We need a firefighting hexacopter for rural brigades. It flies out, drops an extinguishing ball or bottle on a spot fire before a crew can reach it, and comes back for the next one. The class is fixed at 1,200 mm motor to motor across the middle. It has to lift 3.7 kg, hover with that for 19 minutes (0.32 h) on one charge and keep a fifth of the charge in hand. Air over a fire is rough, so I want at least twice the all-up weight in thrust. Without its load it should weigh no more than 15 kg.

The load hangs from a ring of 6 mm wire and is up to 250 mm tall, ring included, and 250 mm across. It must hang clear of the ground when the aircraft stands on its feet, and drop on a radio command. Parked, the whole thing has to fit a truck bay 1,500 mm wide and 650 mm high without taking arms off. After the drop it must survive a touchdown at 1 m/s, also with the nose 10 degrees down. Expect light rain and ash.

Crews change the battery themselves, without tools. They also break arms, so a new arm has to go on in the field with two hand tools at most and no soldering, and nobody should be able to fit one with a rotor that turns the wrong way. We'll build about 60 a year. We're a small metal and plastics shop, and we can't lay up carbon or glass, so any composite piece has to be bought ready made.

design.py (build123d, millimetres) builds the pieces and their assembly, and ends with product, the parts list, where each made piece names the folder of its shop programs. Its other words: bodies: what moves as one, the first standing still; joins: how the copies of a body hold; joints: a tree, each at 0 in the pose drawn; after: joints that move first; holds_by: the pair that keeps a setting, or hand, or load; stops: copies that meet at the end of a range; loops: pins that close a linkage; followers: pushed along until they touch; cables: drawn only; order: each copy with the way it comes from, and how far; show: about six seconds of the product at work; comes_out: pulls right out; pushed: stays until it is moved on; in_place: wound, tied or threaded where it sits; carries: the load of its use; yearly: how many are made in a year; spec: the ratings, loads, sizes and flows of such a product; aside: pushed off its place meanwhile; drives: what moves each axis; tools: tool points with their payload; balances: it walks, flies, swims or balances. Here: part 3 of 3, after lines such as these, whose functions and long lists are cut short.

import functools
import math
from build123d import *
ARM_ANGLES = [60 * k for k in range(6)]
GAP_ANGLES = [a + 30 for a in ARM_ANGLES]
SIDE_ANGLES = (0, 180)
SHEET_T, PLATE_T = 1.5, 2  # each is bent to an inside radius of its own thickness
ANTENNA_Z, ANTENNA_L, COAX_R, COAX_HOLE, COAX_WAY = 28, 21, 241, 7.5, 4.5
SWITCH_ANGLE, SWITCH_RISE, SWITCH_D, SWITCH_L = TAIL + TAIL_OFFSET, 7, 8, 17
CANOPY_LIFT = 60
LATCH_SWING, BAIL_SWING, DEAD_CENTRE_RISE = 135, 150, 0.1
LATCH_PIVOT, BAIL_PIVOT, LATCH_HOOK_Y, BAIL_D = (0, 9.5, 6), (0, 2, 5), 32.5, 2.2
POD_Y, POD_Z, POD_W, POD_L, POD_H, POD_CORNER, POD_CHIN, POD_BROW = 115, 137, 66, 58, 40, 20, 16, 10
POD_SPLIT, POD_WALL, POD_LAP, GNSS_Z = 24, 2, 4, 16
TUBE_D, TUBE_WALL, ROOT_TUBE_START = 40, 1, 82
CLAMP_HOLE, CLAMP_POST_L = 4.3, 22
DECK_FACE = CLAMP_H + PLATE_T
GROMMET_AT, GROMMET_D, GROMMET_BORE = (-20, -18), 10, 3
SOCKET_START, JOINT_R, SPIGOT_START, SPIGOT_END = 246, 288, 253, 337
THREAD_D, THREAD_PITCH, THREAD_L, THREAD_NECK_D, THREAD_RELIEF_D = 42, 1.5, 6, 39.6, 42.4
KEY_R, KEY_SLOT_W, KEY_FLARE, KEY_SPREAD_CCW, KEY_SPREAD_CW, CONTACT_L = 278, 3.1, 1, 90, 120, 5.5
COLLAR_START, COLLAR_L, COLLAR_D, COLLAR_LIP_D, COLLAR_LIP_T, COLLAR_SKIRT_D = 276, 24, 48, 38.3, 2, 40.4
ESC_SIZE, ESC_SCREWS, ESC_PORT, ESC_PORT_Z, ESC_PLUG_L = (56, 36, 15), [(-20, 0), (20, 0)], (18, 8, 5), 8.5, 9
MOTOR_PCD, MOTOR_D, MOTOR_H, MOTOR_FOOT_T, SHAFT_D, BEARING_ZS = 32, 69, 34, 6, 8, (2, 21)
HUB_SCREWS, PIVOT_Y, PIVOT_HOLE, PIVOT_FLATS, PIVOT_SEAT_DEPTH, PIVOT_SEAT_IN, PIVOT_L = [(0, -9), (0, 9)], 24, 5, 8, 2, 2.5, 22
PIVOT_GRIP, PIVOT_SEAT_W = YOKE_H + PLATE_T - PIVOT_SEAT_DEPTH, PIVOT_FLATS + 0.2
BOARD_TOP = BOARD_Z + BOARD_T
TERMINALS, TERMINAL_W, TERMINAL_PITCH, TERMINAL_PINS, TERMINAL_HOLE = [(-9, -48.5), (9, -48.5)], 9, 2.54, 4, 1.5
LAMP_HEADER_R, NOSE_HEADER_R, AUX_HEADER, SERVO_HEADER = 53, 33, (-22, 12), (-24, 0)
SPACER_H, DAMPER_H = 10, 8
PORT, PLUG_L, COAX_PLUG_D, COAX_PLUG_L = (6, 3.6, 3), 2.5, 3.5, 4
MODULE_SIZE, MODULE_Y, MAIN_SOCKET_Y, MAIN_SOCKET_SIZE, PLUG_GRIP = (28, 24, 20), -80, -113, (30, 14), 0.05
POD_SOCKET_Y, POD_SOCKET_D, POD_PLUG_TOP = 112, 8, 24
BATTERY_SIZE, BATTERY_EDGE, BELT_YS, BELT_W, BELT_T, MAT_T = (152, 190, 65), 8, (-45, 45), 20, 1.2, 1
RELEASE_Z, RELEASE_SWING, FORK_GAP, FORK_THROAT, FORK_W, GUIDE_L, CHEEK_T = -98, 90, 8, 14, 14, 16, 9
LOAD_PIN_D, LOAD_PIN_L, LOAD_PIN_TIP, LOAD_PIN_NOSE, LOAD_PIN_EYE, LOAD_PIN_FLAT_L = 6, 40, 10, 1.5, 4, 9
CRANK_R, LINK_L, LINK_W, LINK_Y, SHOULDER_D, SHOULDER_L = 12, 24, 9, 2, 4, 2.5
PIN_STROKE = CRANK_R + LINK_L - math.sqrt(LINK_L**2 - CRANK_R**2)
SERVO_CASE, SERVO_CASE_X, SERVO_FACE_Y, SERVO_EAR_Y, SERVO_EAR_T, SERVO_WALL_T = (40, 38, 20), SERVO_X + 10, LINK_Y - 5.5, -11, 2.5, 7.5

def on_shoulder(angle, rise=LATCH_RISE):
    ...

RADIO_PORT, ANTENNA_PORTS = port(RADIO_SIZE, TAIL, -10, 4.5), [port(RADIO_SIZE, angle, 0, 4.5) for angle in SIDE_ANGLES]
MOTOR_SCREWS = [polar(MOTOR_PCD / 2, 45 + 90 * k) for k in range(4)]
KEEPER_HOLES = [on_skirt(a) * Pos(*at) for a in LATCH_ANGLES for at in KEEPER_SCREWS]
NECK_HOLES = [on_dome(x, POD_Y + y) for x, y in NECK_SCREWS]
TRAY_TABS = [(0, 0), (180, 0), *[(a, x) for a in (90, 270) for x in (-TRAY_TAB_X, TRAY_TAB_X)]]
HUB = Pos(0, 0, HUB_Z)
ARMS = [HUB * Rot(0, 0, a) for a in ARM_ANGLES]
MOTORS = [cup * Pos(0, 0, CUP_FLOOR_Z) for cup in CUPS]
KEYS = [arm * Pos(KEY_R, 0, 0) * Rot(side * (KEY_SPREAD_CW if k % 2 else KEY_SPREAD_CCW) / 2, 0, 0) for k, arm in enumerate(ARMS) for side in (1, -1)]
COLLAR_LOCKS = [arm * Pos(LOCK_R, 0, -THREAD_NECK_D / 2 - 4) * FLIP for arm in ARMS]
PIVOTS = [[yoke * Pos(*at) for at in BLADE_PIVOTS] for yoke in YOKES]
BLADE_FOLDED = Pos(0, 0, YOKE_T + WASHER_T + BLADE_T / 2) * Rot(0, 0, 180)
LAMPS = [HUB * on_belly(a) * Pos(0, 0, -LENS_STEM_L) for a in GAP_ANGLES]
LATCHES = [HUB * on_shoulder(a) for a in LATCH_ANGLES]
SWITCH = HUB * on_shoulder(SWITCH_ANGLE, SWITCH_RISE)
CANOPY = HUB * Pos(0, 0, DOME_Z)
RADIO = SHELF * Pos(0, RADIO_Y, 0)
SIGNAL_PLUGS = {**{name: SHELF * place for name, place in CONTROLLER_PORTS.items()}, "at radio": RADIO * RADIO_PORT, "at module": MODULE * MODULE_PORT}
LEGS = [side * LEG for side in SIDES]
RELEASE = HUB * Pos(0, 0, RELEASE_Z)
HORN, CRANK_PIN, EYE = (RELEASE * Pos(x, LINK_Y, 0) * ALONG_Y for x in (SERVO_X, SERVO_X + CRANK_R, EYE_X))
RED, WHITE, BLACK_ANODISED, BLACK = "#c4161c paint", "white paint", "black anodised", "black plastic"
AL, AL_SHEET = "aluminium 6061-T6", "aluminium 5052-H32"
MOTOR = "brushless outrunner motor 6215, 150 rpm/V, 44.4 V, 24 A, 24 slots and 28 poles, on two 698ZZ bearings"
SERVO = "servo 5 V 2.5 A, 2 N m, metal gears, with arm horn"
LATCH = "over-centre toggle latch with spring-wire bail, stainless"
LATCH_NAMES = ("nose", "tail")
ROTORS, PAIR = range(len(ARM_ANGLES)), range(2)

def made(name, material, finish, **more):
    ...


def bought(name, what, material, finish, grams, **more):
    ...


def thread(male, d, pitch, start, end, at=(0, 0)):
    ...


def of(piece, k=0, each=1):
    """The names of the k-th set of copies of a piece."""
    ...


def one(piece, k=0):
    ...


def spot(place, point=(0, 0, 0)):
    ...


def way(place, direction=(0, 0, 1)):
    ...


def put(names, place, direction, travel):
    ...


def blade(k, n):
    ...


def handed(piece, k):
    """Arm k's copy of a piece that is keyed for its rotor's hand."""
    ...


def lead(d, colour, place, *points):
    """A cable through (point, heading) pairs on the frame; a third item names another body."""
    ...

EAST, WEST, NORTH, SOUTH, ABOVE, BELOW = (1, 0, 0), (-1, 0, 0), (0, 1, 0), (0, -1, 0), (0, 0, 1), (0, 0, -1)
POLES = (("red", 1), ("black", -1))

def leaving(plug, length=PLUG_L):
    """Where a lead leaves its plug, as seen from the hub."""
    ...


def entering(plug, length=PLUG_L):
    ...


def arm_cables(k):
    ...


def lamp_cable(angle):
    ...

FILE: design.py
def antenna_cable(k):
    x = (-1) ** k
    inward = (-x, 0, 0)
    return lead(1.8, "black", HUB, ((x * COAX_R, 0, ANTENNA_Z), BELOW), ((x * COAX_R, 0, 17), BELOW), ((x * (COAX_R - 6), 0, 11), inward), ((x * ROOT_TUBE_START, 0, 13), inward),
                ((x * 56, 26, 16), (-x * 0.4, 1, 0)), entering(RADIO * ANTENNA_PORTS[k], COAX_PLUG_L))


def battery_cables():
    front, plug_top, module_z = -BATTERY_SIZE[1] / 2, DECK_FACE + 24, BOARD_TOP + 7
    for colour, side in POLES:
        x = TERMINALS[1][0] * side
        yield lead(6, colour, HUB, ((x, front, plug_top + 20), SOUTH), ((x, MAIN_SOCKET_Y, plug_top), BELOW))
        yield lead(6, colour, HUB, ((x, MAIN_SOCKET_Y, DECK_FACE - 10), BELOW), ((x, MODULE_Y - MODULE_SIZE[1] / 2, module_z), NORTH))
        yield lead(6, colour, HUB, ((x, MODULE_Y + MODULE_SIZE[1] / 2, module_z), NORTH), ((x, TERMINALS[0][1] - 11, module_z), NORTH))


def avionics_cables():
    plugs = SIGNAL_PLUGS
    button = on_shoulder(SWITCH_ANGLE, SWITCH_RISE) * Pos(0, 0, -SWITCH_L)
    return [
        lead(3, "grey", HUB, leaving(plugs["at module"]), ((8, MODULE_Y + 14, 12), NORTH), entering(plugs["power"])),
        lead(2, "grey", HUB, leaving(plugs["radio"]), ((24, 70, 16), NORTH), ((17, 77, 13), WEST), ((10, 70, 10), SOUTH), entering(plugs["at radio"])),
        lead(2, "white", HUB, leaving(plugs["servo"]), ((-42, 10, 10), WEST), ((-49, 10, 3), BELOW), ((-42, 10, -4), EAST), ((-29, 11, -4), EAST), ((*AUX_HEADER, BOARD_TOP), BELOW)),
        lead(2, "grey", HUB, (tuple(button.position), way(button, BELOW)), ((-10, 90, 16.5), SOUTH), entering(plugs["button"])),
        lead(3, "black", HUB, ((SERVO_CASE_X + SERVO_CASE[0] / 2, GROMMET_AT[1], RELEASE_Z), EAST), ((*GROMMET_AT, RELEASE_Z + 18), ABOVE), ((*GROMMET_AT, BOARD_TOP + 5), ABOVE),
             ((*SERVO_HEADER, BOARD_TOP + 5), BELOW), ((*SERVO_HEADER, BOARD_TOP), BELOW)),
        # The receiver's lead lies in a loop behind the battery, so that the canopy can be lifted and then unplugged
        lead(3, "black", HUB, ((0, POD_Y, POD_Z + GNSS_Z), BELOW, "canopy"), ((0, POD_Y, 84), BELOW, "canopy"), ((46, 112, 56), (1, 0, -1)), ((44, 110, 31), WEST), ((20, 108, 46), ABOVE),
             ((10, 110, 59), WEST), ((0, POD_SOCKET_Y, DECK_FACE + POD_PLUG_TOP), BELOW)),
        lead(3, "black", HUB, ((0, POD_SOCKET_Y, DECK_FACE - 10), BELOW), ((0, POD_SOCKET_Y - 11, 3), SOUTH), ((0, 68, 17), SOUTH), entering(plugs["pod"])),
    ]


def root_steps(k):
    arm = ARMS[k]
    return [
        put(of("Board plug", k), arm, EAST, 20),
        put(of("Tube clamp", 2 * k, 2), arm, ABOVE, 30),
        put(of("Deck pin", k), arm, ABOVE, 25),
        {"group": f"root {k + 1}", "steps": [
            {"put": [handed("Arm socket", k)]},
            put(of("Root insert", k), arm, WEST, 12),
            put(of("Root tube", k), arm, WEST, 35),
            put(of("Socket pin", k), arm, BELOW, 10),
            put(of("Tube bush", k), arm, WEST, 10)]},
        put([f"@root {k + 1}"], HUB, ABOVE, 45),
        put(of("Tube clamp", 2 * k + 1, 2), arm, ABOVE, 25),
    ]


def arm_steps(k):
    arm = ARMS[k]
    motor = [one("Motor base", k), one("Motor stator", k), one("Motor bell", k), *of("Bearing outer ring", k, 2), *of("Bearing inner ring", k, 2)]
    return [
        {"group": f"cover {k + 1}", "steps": [
            {"put": of("Cup cover", k)},
            put(of("Speed controller", k), arm, ABOVE, 20),
            put(of("Controller screw", k, 2), arm, BELOW, 10),
            put(of("Supply plug", k), arm, WEST, 10),
            put(of("Phase plug", k), arm, EAST, 10)]},
        {"group": f"cup {k + 1}", "steps": [{"put": of("Motor cup", k)}, put(of("Motor plate", k), arm, BELOW, 25), put(of("Cup bowl", k), arm, BELOW, 22),
                                            put(of("Motor sleeve", k, 4), arm, ABOVE, 20)]},
        {"group": f"arm {k + 1}", "steps": [
            {"put": [handed("Arm spigot", k)]},
            *[put(of("Key pin", n), KEYS[n], ABOVE, 10) for n in (2 * k, 2 * k + 1)],
            put(of("Spigot seal", k), arm, WEST, 18),
            put(of("Arm insert", k), arm, WEST, 20),
            put(of("Insert pin", k), arm, BELOW, 10),
            put(of("Collar", k), arm, EAST, 65),
            put(of("Arm tube", k), arm, EAST, 45),
            put([f"@cup {k + 1}"], arm, EAST, 45),
            put(of("Arm pin", k, 2), arm, NORTH, 45),
            put(motor, arm, ABOVE, 20),
            put(of("Motor screw", k, 4), arm, BELOW, 40),
            put([f"@cover {k + 1}"], arm, BELOW, 25),
            put(of("Cover screw", k, 3), arm, BELOW, 15)]},
        put([f"@arm {k + 1}"], arm, EAST, 45),
        put(of("Collar screw", k), arm, BELOW, 8),
    ]


def propeller_steps(k):
    return [
        {"group": f"propeller {k + 1}", "steps": [
            {"put": of("Propeller yoke", k)},
            put(of("Blade screw", k, 2), HUB, BELOW, 25),
            put(of("Blade washer", k, 2), HUB, ABOVE, 20),
            put([blade(k, n) for n in PAIR], HUB, ABOVE, 25),
            put(of("Blade washer", len(ROTORS) + k, 2), HUB, ABOVE, 15),
            put(of("Propeller plate", k), HUB, ABOVE, 15),
            put(of("Nut washer", k, 2), HUB, ABOVE, 12),
            put(of("Blade nut", k, 2), HUB, ABOVE, 12)]},
        put([f"@propeller {k + 1}"], HUB, ABOVE, 20),
        put(of("Hub screw", k, 2), HUB, ABOVE, 25),
    ]


def leg_steps(k):
    leg = LEGS[k]
    return [
        put(of("Leg bracket", k), HUB, BELOW, 30),
        put(of("Bracket screw", k, 4), HUB, BELOW, 30),
        {"group": f"leg {k + 1}", "steps": [
            {"put": of("Skid tee", k)},
            put(of("Skid", k), leg, NORTH, 265),
            put(of("Skid pin", k), leg, EAST, 25),
            put(of("Leg strut", k), leg, ABOVE, 50),
            put(of("Strut pin", k), leg, EAST, 28),
            put(of("Skid cap", 2 * k), leg, NORTH, 35),
            put(of("Skid cap", 2 * k + 1), leg, SOUTH, 35)]},
        put([f"@leg {k + 1}"], leg, BELOW, 35),
        put(of("Strut bolt", k), leg, NORTH, 35),
        put(of("Strut nut", k), leg, SOUTH, 12),
    ]


LOCK_OPEN, LOCK_OUT = 4 * 360, 9 * 360  # the lock screw clears the socket's thread, and leaves its own
SOCKET_THREAD = thread(True, THREAD_D, THREAD_PITCH, JOINT_R - SOCKET_START, JOINT_R - SOCKET_START - THREAD_L)

product = {
    "name": "Firefighting hexacopter",
    "yearly": 60,
    "pieces": {
        **made("Lower shell", "PC", RED), **made("Upper shell", "PC", RED), **made("Canopy", "PC", RED),
        **made("Seam strap", "PA12", BLACK), **made("Lamp lens", "PA12", "white plastic"), **made("Post", "PA12", RED),
        **made("Neck pad", "PA12", BLACK), **made("Pod neck", "PA12", WHITE), **made("Pod base", "PA12", RED), **made("Pod cap", "PA12", RED),
        **made("Lower deck", AL, BLACK_ANODISED), **made("Upper deck", AL, BLACK_ANODISED), **made("Keel", AL_SHEET, "aluminium"),
        **made("Leg pad", AL, BLACK_ANODISED), **made("Keel doubler", AL, "aluminium"), **made("Tube clamp", AL, "aluminium"), **made("Root tube", AL, "aluminium"),
        **made("Controller tray", AL_SHEET, BLACK_ANODISED), **made("Battery tray", AL_SHEET, BLACK_ANODISED), **bought("Power board", "printed circuit board to drawing, 1.6 mm glass laminate", "FR4", "green plastic", 30),
        **made("Arm socket", AL, "anodised aluminium", threads=[SOCKET_THREAD]), **made("Arm socket CW", AL, "anodised aluminium", threads=[SOCKET_THREAD]),
        **made("Collar", AL, WHITE, threads=[thread(False, THREAD_D, THREAD_PITCH, JOINT_R - COLLAR_START - THREAD_L, JOINT_R - COLLAR_START)]),
        **made("Arm spigot", AL, "anodised aluminium"), **made("Arm spigot CW", AL, "anodised aluminium"), **made("Arm tube", AL, RED), **made("Motor cup", "PA6-GF30", RED), **made("Cup bowl", "PA12", RED),
        **made("Motor plate", AL, BLACK_ANODISED), **made("Cup cover", AL_SHEET, RED),
        **made("Propeller yoke", AL, BLACK_ANODISED), **made("Propeller plate", AL, BLACK_ANODISED),
        **made("Leg bracket", AL, BLACK_ANODISED), **made("Leg strut", AL, BLACK_ANODISED), **made("Skid tee", "PA12", BLACK), **made("Skid", AL, BLACK_ANODISED),
        **made("Payload rail", AL, BLACK_ANODISED), **made("Release cradle", "PA12", BLACK),
        **made("Release pin", "stainless steel 303", "stainless steel"), **made("Release link", AL, "aluminium"),
        **bought("Motor base", MOTOR, "aluminium", BLACK_ANODISED, 36, threads=[thread(False, 4, 0.7, 0, MOTOR_FOOT_T, at) for at in MOTOR_SCREWS]),
        **bought("Motor stator", MOTOR, "copper", "copper", 190),
        **bought("Motor bell", MOTOR, "aluminium", BLACK_ANODISED, 110, threads=[thread(False, 3, 0.5, MOTOR_H, MOTOR_H - 6.4, at) for at in HUB_SCREWS]),
        **bought("Bearing outer ring", MOTOR, "steel", "steel", 5), **bought("Bearing inner ring", MOTOR, "steel", "steel", 2),
        **bought("Blade CCW", "folding propeller blade 22 x 7, carbon, anticlockwise", "carbon fibre", "dark grey plastic", 26),
        **bought("Blade CW", "folding propeller blade 22 x 7, carbon, clockwise", "carbon fibre", "dark grey plastic", 26),
        **bought("Blade screw", "close-tolerance hexagon bolt M5 x 22, plain shank 13, grade 10.9", "steel", "zinc steel", 4.5, threads=[thread(True, 5, 0.8, -PIVOT_GRIP, -PIVOT_L)]),
        **bought("Motor sleeve", "spacer 7 x 4.3 x 2.5", "aluminium", "aluminium", 0.2),
        **bought("Speed controller", "potted brushless speed controller (ESC) 22 to 52 V 60 A, current limit set to 24 A", "aluminium", BLACK, 58, threads=[thread(False, 3, 0.5, 0, 6, at) for at in ESC_SCREWS]),
        **bought("Supply plug", "keyed plug, 2 poles of 30 A and 2 for signals", "PA6", BLACK, 3), **bought("Phase plug", "keyed plug, 3 poles, 30 A", "PA6", "yellow plastic", 3),
        **bought("Signal plug", "keyed latching signal plug", "PA6", "white plastic", 0.15), **bought("Antenna plug", "MMCX coaxial plug", "brass", "brass", 0.4),
        **bought("Root insert", "keyed round socket insert with floating contacts, 2 poles of 60 A and 2 for signals", "PA6", BLACK, 8),
        **bought("Arm insert", "keyed round plug insert, 2 poles of 60 A and 2 for signals", "PA6", BLACK, 11),
        **bought("Battery", "lithium polymer battery 12S 44.4 V 16 Ah 15C, two soft 6S packs in one sleeve, with protection board and thermistor", "PVC", "dark grey plastic", 4000),
        **bought("Battery strap", "hook-and-loop strap 20 x 500", "fabric", "black fabric", 9),
        **bought("Battery mat", "self-adhesive anti-slip foam mat, 1 mm", "foam", "black rubber", 5), **bought("Stop pad", "self-adhesive foam pad 32 x 12 x 1", "foam", "black rubber", 0.1),
        **bought("Battery plug", "keyed anti-spark plug, 2 poles, 160 A, 300 A peak", "PA6", "yellow plastic", 20), **bought("Main socket", "keyed panel socket, 2 poles, 160 A, 300 A peak", "PA6", "yellow plastic", 20),
        **bought("Power module", "power module 60 V 200 A with Hall current sensor and 5 V 3 A output", "aluminium", BLACK, 38),

        **bought("Board socket", "XT60PW-F board socket 60 A", "PA6", "yellow plastic", 4), **bought("Board plug", "XT60 plug 60 A", "PA6", "yellow plastic", 4),
        **bought("Power terminal", "M5 board terminal, 16 pins, 180 A, with screw and ring lug", "brass", "tin", 8), **bought("Terminal boot", "insulating terminal boot", "silicone", "black rubber", 1),
        **bought("Flight controller", "flight controller 5 V 2.5 W with gyros, accelerometers and barometer", "aluminium", "orange plastic", 55),
        **bought("Radio", "control and telemetry radio 5 V 1 W", "aluminium", "grey plastic", 20),
        **bought("Satellite receiver", "GNSS receiver with compass 5 V 0.3 W", "ABS", BLACK, 30), **bought("Antenna", "helical radio antenna 2.4 GHz", "ABS", BLACK, 9),
        **bought("Servo case", SERVO, "aluminium", BLACK, 58), **bought("Servo horn", SERVO, "aluminium", "aluminium", 4, threads=[thread(False, 3, 0.5, 0, -3.8, (CRANK_R, 0))]),
        **bought("Link screw", "shoulder screw 4 x 2.5, M3", "stainless steel 304", "stainless steel", 1.2, threads=[thread(True, 3, 0.5, 0, -3.8)]),
        **bought("Latch base", LATCH, "stainless steel 304", "stainless steel", 4), **bought("Latch lever", LATCH, "stainless steel 304", "stainless steel", 4),
        **bought("Latch bail", LATCH, "stainless steel 304", "stainless steel", 2.5), **bought("Latch keeper", "toggle latch keeper, stainless", "stainless steel 304", "stainless steel", 6),
        **bought("Edge seal", "U edge seal 9 x 12, EPDM sponge, joined to a ring", "rubber EPDM", "white plastic", 40),
        **bought("Skid cap", "skid foot for tube 16, microcellular polyurethane, 32 mm deep under the tube, 18 N/mm", "foam", "black rubber", 18), **bought("Grommet", "split grommet 10 x 3", "rubber EPDM", "black rubber", 0.9),
        **bought("Tube bush", "open rubber bush for a bore of 38", "rubber EPDM", "black rubber", 1.5), **bought("Vent", "snap-in vent plug 12 with ePTFE membrane, IP67", "TPE", "black rubber", 0.5),
        **bought("Lamp", "LED lamp module 20 mm with driver and heat sink, 12 to 60 V 2 W, colour and flashing set by jumper", "aluminium", "clear", 6),
        **bought("Board spacer", "hexagon spacer M3 x 10, male and female", "aluminium", "aluminium", 1, threads=[thread(True, 3, 0.5, 0, -6), thread(False, 3, 0.5, SPACER_H, SPACER_H - 7)]),
        **bought("Damper", "silicone gel mount 8 x 8, 0.2 N/mm in shear and 0.7 N/mm axially, M3 male and female", "silicone", "blue rubber", 1.2, threads=[thread(True, 3, 0.5, 0, -5), thread(False, 3, 0.5, DAMPER_H, DAMPER_H - 4.5)]),
        **bought("Stop button", "sealed push button 8 mm with a ring lamp, 24 V 1 A", "stainless steel 304", "stainless steel", 5, threads=[thread(True, SWITCH_D, 0.75, 0, -12)]),
        **bought("Button nut", "panel nut M8 x 0.75", "brass", "nickel", 0.6, threads=[thread(False, SWITCH_D, 0.75, 0, 2)]),
        **bought("Pod socket", "round panel socket M8, 6 poles, push-pull", "brass", "nickel", 5, threads=[thread(True, POD_SOCKET_D, 0.75, 0, -10)]),
        **bought("Pod socket nut", "panel nut M8 x 0.75", "brass", "nickel", 0.6, threads=[thread(False, POD_SOCKET_D, 0.75, 0, 2)]),
        **bought("Pod plug", "round keyed plug, 6 poles, push-pull", "PA6", BLACK, 3),
        **{name: {"bought": size} for name, size in {
            "Spigot seal": "ORING 32x1.5", "Collar screw": "ISO4026 M3x4", "Nut washer": "ISO7089 M5", "Blade washer": "NYLON M5", "Blade nut": "ISO7040 M5",
            "Socket clinch nut": "CLINCH M3", "Socket screw": "ISO7380 M3x6",
            "Keel rivet": f"RIVET 3x{PLATE_T + SHEET_T}", "Hard point": "CLINCH M4", "Latch nut": "ISO10511 M3", "Latch screw": "ISO7380 M3x8",
            "Board standoff": "STANDOFF M3x8", "Tray standoff": "STANDOFF M4x4", "Strut nut": "ISO10511 M4", "Rail screw": "ISO4026 M3x3",
            "Deck pin": "ISO2338 3x6", "Socket pin": "ISO2338 3x6", "Insert pin": "ISO2338 3x4",
            "Key pin": "ISO2338 3x5", "Arm pin": "ISO2338 3x40", "Strut pin": "ISO2338 3x24", "Skid pin": "ISO2338 3x20",
            "Clamp screw": "ISO7380 M3x30", "Clamp post": f"STANDOFF M3x{CLAMP_POST_L}", "Controller screw": "ISO7380 M3x6", "Hub screw": "ISO7380 M3x20", "Damper screw": "ISO7380 M3x5",
            "Motor screw": "ISO7380 M4x10", "Tray screw": "ISO7380 M4x6", "Bracket screw": "ISO7380 M4x16", "Strut bolt": "ISO7380 M4x30",
            "Neck screw": "TAPPING 2.9x13", "Pod screw": "TAPPING 2.9x9.5", "Cover screw": "TAPPING 2.9x9.5", "Servo screw": "TAPPING 2.9x9.5"}.items()},
    },
    "bodies": {
        "frame": ["Lower deck-1"],
        **{f"rotor {k + 1}": [one("Motor bell", k), one("Propeller yoke", k), one("Propeller plate", k), *of("Bearing inner ring", k, 2), *of("Hub screw", k, 2),
                              *of("Blade screw", k, 2), *of("Blade nut", k, 2), *of("Nut washer", k, 2), *of("Blade washer", k, 2), *of("Blade washer", len(ROTORS) + k, 2)] for k in ROTORS},
        **{f"blade {k + 1}{'ab'[n]}": [blade(k, n)] for k in ROTORS for n in PAIR},
        **{f"collar {k + 1}": of("Collar", k) for k in ROTORS},
        **{f"collar lock {k + 1}": of("Collar screw", k) for k in ROTORS},
        "canopy": ["Canopy-1", "Edge seal-1", "Neck pad-1", "Pod neck-1", "Pod base-1", "Pod cap-1", "Satellite receiver-1", *of("Neck screw", 0, 3), *of("Pod screw", 0, 2),
                   *of("Latch keeper", 0, 2), *of("Latch screw", 1, 4), *of("Latch nut", 1, 4)],
        **{f"{end} latch": of("Latch lever", k) for k, end in enumerate(LATCH_NAMES)},
        **{f"{end} bail": of("Latch bail", k) for k, end in enumerate(LATCH_NAMES)},
        "crank": ["Servo horn-1", "Link screw-1"],
        "link": ["Release link-1"],
        "release pin": ["Release pin-1", "Link screw-2"],
    },
    # Clamp screws, at 0.7 N m, squeeze decks, clamps and root tubes as one stack. Collars are tightened to 15 N m with a hook spanner.
    # Screws in tapped metal take thread locker; those that pass through a shell take only sealant.
    "joins": [
        # Clinched: pressing them in makes the sheet flow into their grooves
        *[[name, host, "press"] for piece, count, host in (("Clamp post", 24, "Lower deck-1"), ("Board standoff", 4, "Lower deck-1"), ("Tray standoff", 4, "Upper deck-1"),
                                                               ("Socket clinch nut", 2, "Upper deck-1")) for name in of(piece, 0, count)],
        *[[nut, one("Keel doubler", k), "press"] for k in PAIR for nut in of("Hard point", k, 4)],
        *[[one(plate, k), "Keel-1", "glue"] for k in PAIR for plate in ("Leg pad", "Keel doubler")],
        *[[one(a, k), one(b, k), "glue"] for k in ROTORS for a, b in (("Motor cup", "Arm tube"), ("Cup bowl", "Motor cup"), ("Motor plate", "Motor cup"), ("Lamp", "Lamp lens"), ("Deck pin", "Root tube"))],
        *[[one(piece, k), handed(host, k), "glue"] for k in ROTORS for piece, host in (
            ("Root tube", "Arm socket"), ("Root insert", "Arm socket"), ("Socket pin", "Arm socket"), ("Arm tube", "Arm spigot"), ("Arm insert", "Arm spigot"), ("Insert pin", "Arm spigot"))],
        *[[pin, handed("Arm spigot", k), "glue"] for k in ROTORS for pin in of("Key pin", k, 2)],
        *[[one("Tube bush", k), one("Root tube", k), "press"] for k in ROTORS],
        *[[one("Terminal boot", k), one("Power terminal", k), "clamp"] for k in PAIR],
        *[[pin, one("Arm tube", k), "glue"] for k in ROTORS for pin in of("Arm pin", k, 2)],
        *[[one(piece, k), shell, "glue"] for k in ROTORS for piece in ("Root tube", "Seam strap") for shell in ("Lower shell-1", "Upper shell-1")],
        *[[one("Post", k), host, "glue"] for k, angle in enumerate(SIDE_ANGLES) for host in ("Upper shell-1", one("Root tube", ARM_ANGLES.index(angle)))],
        *[[foam, "Battery tray-1", "glue"] for foam in ("Battery mat-1", *of("Stop pad", 0, len(TRAY_TABS)))],
        *[[lens, "Lower shell-1", "glue"] for lens in of("Lamp lens", 0, 6)],
        *[[part, "Power board-1", "solder"] for part in of("Board socket", 0, 6) + of("Power terminal", 0, 2)],
        *[[one(a, k), one(b, k), "glue"] for k in PAIR for a, b in (
            ("Antenna", "Post"), ("Leg strut", "Leg bracket"), ("Leg strut", "Skid tee"), ("Skid", "Skid tee"), ("Strut pin", "Leg strut"), ("Skid pin", "Skid"))],
        *[[cap, one("Skid", k), "glue"] for k in PAIR for cap in of("Skid cap", k, 2)],
        *[[a, b, "glue"] for a, b in (
            ("Upper shell-1", "Lower shell-1"), ("Edge seal-1", "Canopy-1"), ("Neck pad-1", "Canopy-1"), ("Pod base-1", "Pod neck-1"))],
        # Bedded in a sealant that stays soft, and held by its screws
        ["Pod neck-1", "Canopy-1", "glue"],
        # On double-sided foam tape, which peels off for a change
        *[[unit, host, "glue"] for unit, host in (
            ("Satellite receiver-1", "Pod base-1"), ("Flight controller-1", "Controller tray-1"), ("Radio-1", "Controller tray-1"), ("Power module-1", "Lower deck-1"))],
        # Plugs hold by their sprung contacts and pull out by hand
        ["Battery plug-1", "Main socket-1", "press"], ["Pod plug-1", "Pod socket-1", "press"], *[[one("Board plug", k), one("Board socket", k), "press"] for k in ROTORS],
        *[[one(plug, k), one("Speed controller", k), "press"] for k in ROTORS for plug in ("Supply plug", "Phase plug")],
        *[[one("Signal plug", k), {"at radio": "Radio-1", "at module": "Power module-1"}.get(name, "Flight controller-1"), "press"] for k, name in enumerate(SIGNAL_PLUGS)],
        *[[plug, "Radio-1", "press"] for plug in of("Antenna plug", 0, 2)],
        # Drawn tight through a buckle and closed by hook and loop
        *[[strap, held, "tie"] for strap in of("Battery strap", 0, 2) for held in ("Battery-1", "Battery tray-1")],
    ],
    "joints": [
        *[{"name": f"rotor {k + 1}", "type": "hinge", "on": "frame", "moves": f"rotor {k + 1}", "at": spot(MOTORS[k], (0, 0, MOTOR_H / 2)), "axis": [0, 0, (-1) ** k]} for k in ROTORS],
        # The lock nut sets a blade's friction; turning pulls the blade out to 90
        *[{"name": f"blade {k + 1}{'ab'[n]}", "type": "hinge", "on": f"rotor {k + 1}", "moves": f"blade {k + 1}{'ab'[n]}", "at": spot(PIVOTS[k][n] * BLADE_FOLDED), "axis": [0, 0, 2 * n - 1],
           "range": [0, 180], "holds_by": [one("Blade washer", 2 * k + n), blade(k, n)]} for k in ROTORS for n in PAIR],
        *[{"name": f"collar {k + 1}", "type": "screw", "on": "frame", "moves": f"collar {k + 1}", "at": spot(ARMS[k], (KEY_R, 0, 0)), "axis": way(ARMS[k], EAST),
           "pitch": THREAD_PITCH, "range": [0, 360 * THREAD_L / THREAD_PITCH], "comes_out": True, "holds_by": [one("Collar screw", k), handed("Arm socket", k)],
           "after": {f"collar lock {k + 1}": LOCK_OPEN}} for k in ROTORS],
        *[{"name": f"collar lock {k + 1}", "type": "screw", "on": f"collar {k + 1}", "moves": f"collar lock {k + 1}", "at": spot(COLLAR_LOCKS[k], (0, 0, -1)), "axis": way(COLLAR_LOCKS[k]),
           "pitch": 0.5, "range": [0, LOCK_OUT], "comes_out": True} for k in ROTORS],
        # The seal's push, through keeper and bail, holds a lever shut past dead centre
        *[{"name": f"{end} latch", "type": "hinge", "on": "frame", "moves": f"{end} latch", "at": spot(LATCHES[k], LATCH_PIVOT), "axis": way(LATCHES[k], WEST), "range": [0, LATCH_SWING],
           "holds_by": [one("Latch bail", k), one("Latch keeper", k)]} for k, end in enumerate(LATCH_NAMES)],
        *[{"name": f"{end} bail", "type": "hinge", "on": f"{end} latch", "moves": f"{end} bail", "at": spot(LATCHES[k], BAIL_PIVOT), "axis": way(LATCHES[k], EAST),
           "range": [0, BAIL_SWING]} for k, end in enumerate(LATCH_NAMES)],
        {"name": "canopy", "type": "slide", "on": "frame", "moves": "canopy", "at": spot(CANOPY), "axis": [0, 0, 1], "range": [0, CANOPY_LIFT], "comes_out": True, "holds_by": "hand",
         "after": {"nose latch": LATCH_SWING, "tail latch": LATCH_SWING}},
        {"name": "release", "type": "hinge", "on": "frame", "moves": "crank", "at": spot(HORN), "axis": [0, 1, 0], "range": [0, RELEASE_SWING]},
        {"name": "link", "type": "hinge", "on": "crank", "moves": "link", "at": spot(CRANK_PIN, (0, 0, SHOULDER_L / 2)), "axis": [0, 1, 0]},
        {"name": "release pin", "type": "slide", "on": "frame", "moves": "release pin", "at": spot(RELEASE, (-FORK_GAP / 2 - GUIDE_L / 2, 0, 0)), "axis": list(WEST), "range": [0, math.ceil(10 * PIN_STROKE) / 10]},
    ],
    "loops": [{"between": ["link", "release pin"], "at": spot(EYE, (0, 0, SHOULDER_L / 2)), "axis": [0, 1, 0]}],
    "followers": [{"joint": f"{end} bail", "between": [one("Latch bail", k), one("Latch keeper", k)], "pushed": True} for k, end in enumerate(LATCH_NAMES)],
    "stops": [
        *[{"joint": f"blade {k + 1}{'ab'[n]}", "at": end, "between": [blade(k, n), one("Propeller yoke", k)]} for k in ROTORS for n in PAIR for end in (0, 180)],
    ],
    # At 5,700 rpm a propeller takes 1.45 N m and lifts 67 N, on 23.5 A and 43.6 V; hover with the payload needs 3,650 rpm and 0.6 N m.
    "drives": [
        *[{"joint": f"rotor {k + 1}", "by": [one("Motor stator", k), one("Motor bell", k)], "rated": 0.8, "peak": 1.45, "speed": 6 * 5700} for k in ROTORS],
        {"joint": "release", "by": ["Servo case-1", "Servo horn-1"], "rated": 0.7, "peak": 2, "speed": 300},
    ],
    "tools": [{"on": "Release pin-1", "at": spot(RELEASE, (0, 0, LOAD_PIN_D / 2)), "payload_kg": 3.7}],
    "balances": True,
    # Rails
    #   44.4 V, 40 A in hover and 144 A with all six controllers at their limit: battery, 160 A anti-spark plug (the main switch), power module, power board, all on 8 AWG.
    #     Each arm has a 40 A fuse of its own on the board, so a short in one leaves five motors running; the lamps have one of 1 A.
    #   5 V 3 A from the power module: flight controller, and through it the radio and the satellite receiver.
    #   5 V 3 A from the power board's fused converter: servo.
    # Loads
    #   Motors 1 to 6, limited to 24 A: three phase leads, plugged into a 60 A speed controller each, fed on 14 AWG from J1 to J6 through the arm's inserts;
    #     signal pairs from the flight controller's outputs 1 to 6. They have no brakes or encoders.
    #   Release servo, 2.5 A at stall: three cores from J9 (3 A); its signal comes from output 7 through J10, whose plug fits no lamp's header.
    #   Lamps, 2 W each: twin leads from J11 to J16; red to port, green to starboard, white at the nose and flashing white at the tail.
    #   Stop button: its lead goes to the flight controller's safety input, which cuts all motor outputs; its ring lamp shows when they are armed.
    #     While the rotors turn, the radio's stop switch does the same from a distance.
    #   Satellite receiver and compass: six cores through the pod plug to the flight controller. Antennas: a coaxial lead each to the radio.
    "cables": [
        *battery_cables(),
        *[cable for k in ROTORS for cable in arm_cables(k)],
        *[lamp_cable(angle) for angle in GAP_ANGLES],
        *[antenna_cable(k) for k in PAIR],
        *avionics_cables(),
    ],
    "order": [
        {"put": ["Lower deck-1"]},
        put(of("Board standoff", 0, 4) + of("Clamp post", 0, 24), HUB, BELOW, 25),
        *[{"group": f"doubler {k + 1}", "steps": [{"put": of("Keel doubler", k)}, put(of("Hard point", k, 4), HUB, ABOVE, 10)]} for k in PAIR],
        {"group": "keel", "steps": [{"put": ["Keel-1"]}, put(["@doubler 1", "@doubler 2"], HUB, ABOVE, 45), put(of("Leg pad", 0, 2), HUB, BELOW, 10)]},
        put(["@keel"], HUB, BELOW, 10),
        put(of("Keel rivet", 0, 8), HUB, ABOVE, 10),
        {"group": "board", "steps": [{"put": ["Power board-1"]}, put(of("Board socket", 0, 6) + of("Power terminal", 0, 2), HUB, ABOVE, 10)]},
        put(["@board", "Power module-1"], HUB, ABOVE, 25),
        put(of("Signal plug", len(SIGNAL_PLUGS) - 1), HUB, ABOVE, 10),
        put(of("Board spacer", 0, 4) + of("Terminal boot", 0, 2), HUB, ABOVE, 20),
        *[step for k in ROTORS for step in root_steps(k)],
        {"group": "upper deck", "steps": [
            {"put": ["Upper deck-1"]},
            put(of("Tray standoff", 0, 4) + of("Socket clinch nut", 0, 2), HUB, BELOW, 10),
            put(["Main socket-1", "Pod socket-1"], HUB, ABOVE, 15),
            put(of("Socket screw", 0, 2), HUB, ABOVE, 15),
            put(["Pod socket nut-1"], HUB, BELOW, 12)]},
        put(["@upper deck"], HUB, ABOVE, 15),
        put(of("Clamp screw", 0, 24), HUB, ABOVE, 35),
        put(["Lower shell-1"], HUB, BELOW, 70),
        put(["Grommet-1", *of("Vent", 0, 2)], HUB, BELOW, 10),
        put(of("Seam strap", 0, 6), HUB, ABOVE, 40),
        {"group": "upper shell", "steps": [
            {"put": ["Upper shell-1"]},
            put(of("Post", 0, 2), HUB, ABOVE, 20),
            put(["Stop button-1"], SWITCH, ABOVE, 20),
            put(["Button nut-1"], SWITCH, BELOW, 20),
            *[step for k in PAIR for step in (
                put([one("Latch base", k), one("Latch lever", k), one("Latch bail", k)], LATCHES[k], ABOVE, 10),
                put(of("Latch screw", k, 2), LATCHES[k], ABOVE, 18),
                put(of("Latch nut", k, 2), LATCHES[k], BELOW, 10))]]},
        put(["@upper shell"], HUB, ABOVE, 50),
        # Once the bond has set, a cord draws each antenna's lead and plug through post and tube
        put(of("Antenna", 0, 2), HUB, ABOVE, 30),
        *[step for k in ROTORS for step in (
            {"group": f"lamp {k + 1}", "steps": [{"put": of("Lamp lens", k)}, put(of("Lamp", k), LAMPS[k], BELOW, 12)]},
            put([f"@lamp {k + 1}"], LAMPS[k], ABOVE, 20))],
        *[step for k in PAIR for step in leg_steps(k)],
        {"group": "release", "steps": [
            {"put": ["Release cradle-1"]},
            put(["Servo case-1", "Servo horn-1"], HUB, SOUTH, 55),
            put(of("Servo screw", 0, 4), HUB, SOUTH, 50),
            put(["Release pin-1"], HUB, EAST, 50),
            put(["Release link-1"], HUB, NORTH, 10),
            put(of("Link screw", 0, 2), HUB, NORTH, 15)]},
        put(["@release"], HUB, BELOW, 25),
        put(of("Payload rail", 0, 2), HUB, SOUTH, 120),
        put(of("Rail screw", 0, 2), HUB, BELOW, 8),
        *[step for k in ROTORS for step in arm_steps(k)],
        put(of("Damper", 0, 4), HUB, ABOVE, 45),
        {"group": "avionics", "steps": [
            {"put": ["Controller tray-1"]},
            put(["Flight controller-1", "Radio-1"], HUB, ABOVE, 10),
            *[put(of("Signal plug", k), place, ABOVE, 4) for k, (name, place) in enumerate(SIGNAL_PLUGS.items()) if name != "at module"],
            *[put(of("Antenna plug", k), RADIO * place, ABOVE, 5) for k, place in enumerate(ANTENNA_PORTS)]]},
        put(["@avionics"], HUB, ABOVE, 45),
        put(of("Damper screw", 0, 4), HUB, ABOVE, 45),
        put(["Battery tray-1"], HUB, ABOVE, 25),
        put(of("Tray screw", 0, 4), HUB, ABOVE, 25),
        put(["Battery mat-1", *of("Stop pad", 0, len(TRAY_TABS))], HUB, ABOVE, 25),
        put(["Battery-1"], HUB, ABOVE, 25),
        {"put": of("Battery strap", 0, 2), "in_place": "threaded"},
        put(["Battery plug-1", "Pod plug-1"], HUB, ABOVE, 25),
        {"group": "pod", "steps": [
            {"put": ["Pod base-1"]},
            put(["Satellite receiver-1"], HUB, ABOVE, 20),
            put(["Pod cap-1"], HUB, ABOVE, 12),
            put(of("Pod screw", 0, 2), HUB, BELOW, 35)]},
        {"group": "canopy", "steps": [
            {"put": ["Canopy-1"]},
            put(["Edge seal-1"], HUB, BELOW, 12),
            put(["Neck pad-1"], HUB, BELOW, 20),
            *[put(names, KEEPER_HOLES[2 * k], side, 12) for k in PAIR
              for names, side in ((of("Latch keeper", k), ABOVE), (of("Latch screw", 2 + k, 2), ABOVE), (of("Latch nut", 2 + k, 2), BELOW))],
            put(["Pod neck-1"], HUB, ABOVE, 25),
            *[put(of("Neck screw", k), hole, BELOW, 18) for k, hole in enumerate(NECK_HOLES)],
            put(["@pod"], HUB, ABOVE, 12)]},
        # The bails are swung out to let the keepers pass
        {**put(["@canopy"], HUB, ABOVE, CANOPY_LIFT), "aside": {one("Latch bail", k): [10 * v for v in way(LATCHES[k])] for k in PAIR}},
        *[step for k in ROTORS for step in propeller_steps(k)],
    ],
    "show": [
        {"move": {f"blade {k + 1}{side}": 90 for k in ROTORS for side in "ab"}, "seconds": 1},
        {"light": True, "move": {f"rotor {k + 1}": 1080 for k in ROTORS}, "seconds": 2.5, "steady": True},
        {"move": {"release": RELEASE_SWING, **{f"rotor {k + 1}": 1440 for k in ROTORS}}, "seconds": 0.8, "steady": True},
        {"move": {"release": 0, **{f"rotor {k + 1}": 2160 for k in ROTORS}}, "seconds": 1.7, "steady": True},
    ],
    "carries": [{"on": ["Release pin-1"], "newtons": 36}],
    "spec": {
        "grams": 11300,
        "volts": 44.4, "watts": 1750, "run_hours": 0.32,
        "loads": [{"on": one("Motor base", k), "newtons": 67, "way": [0, 0, 1]} for k in (0, 1)],
        "work": [{"drive": "release", "by": "motor", "out": "release pin", "travel": 15, "newtons": 22, "rated": 700}],
    },
}
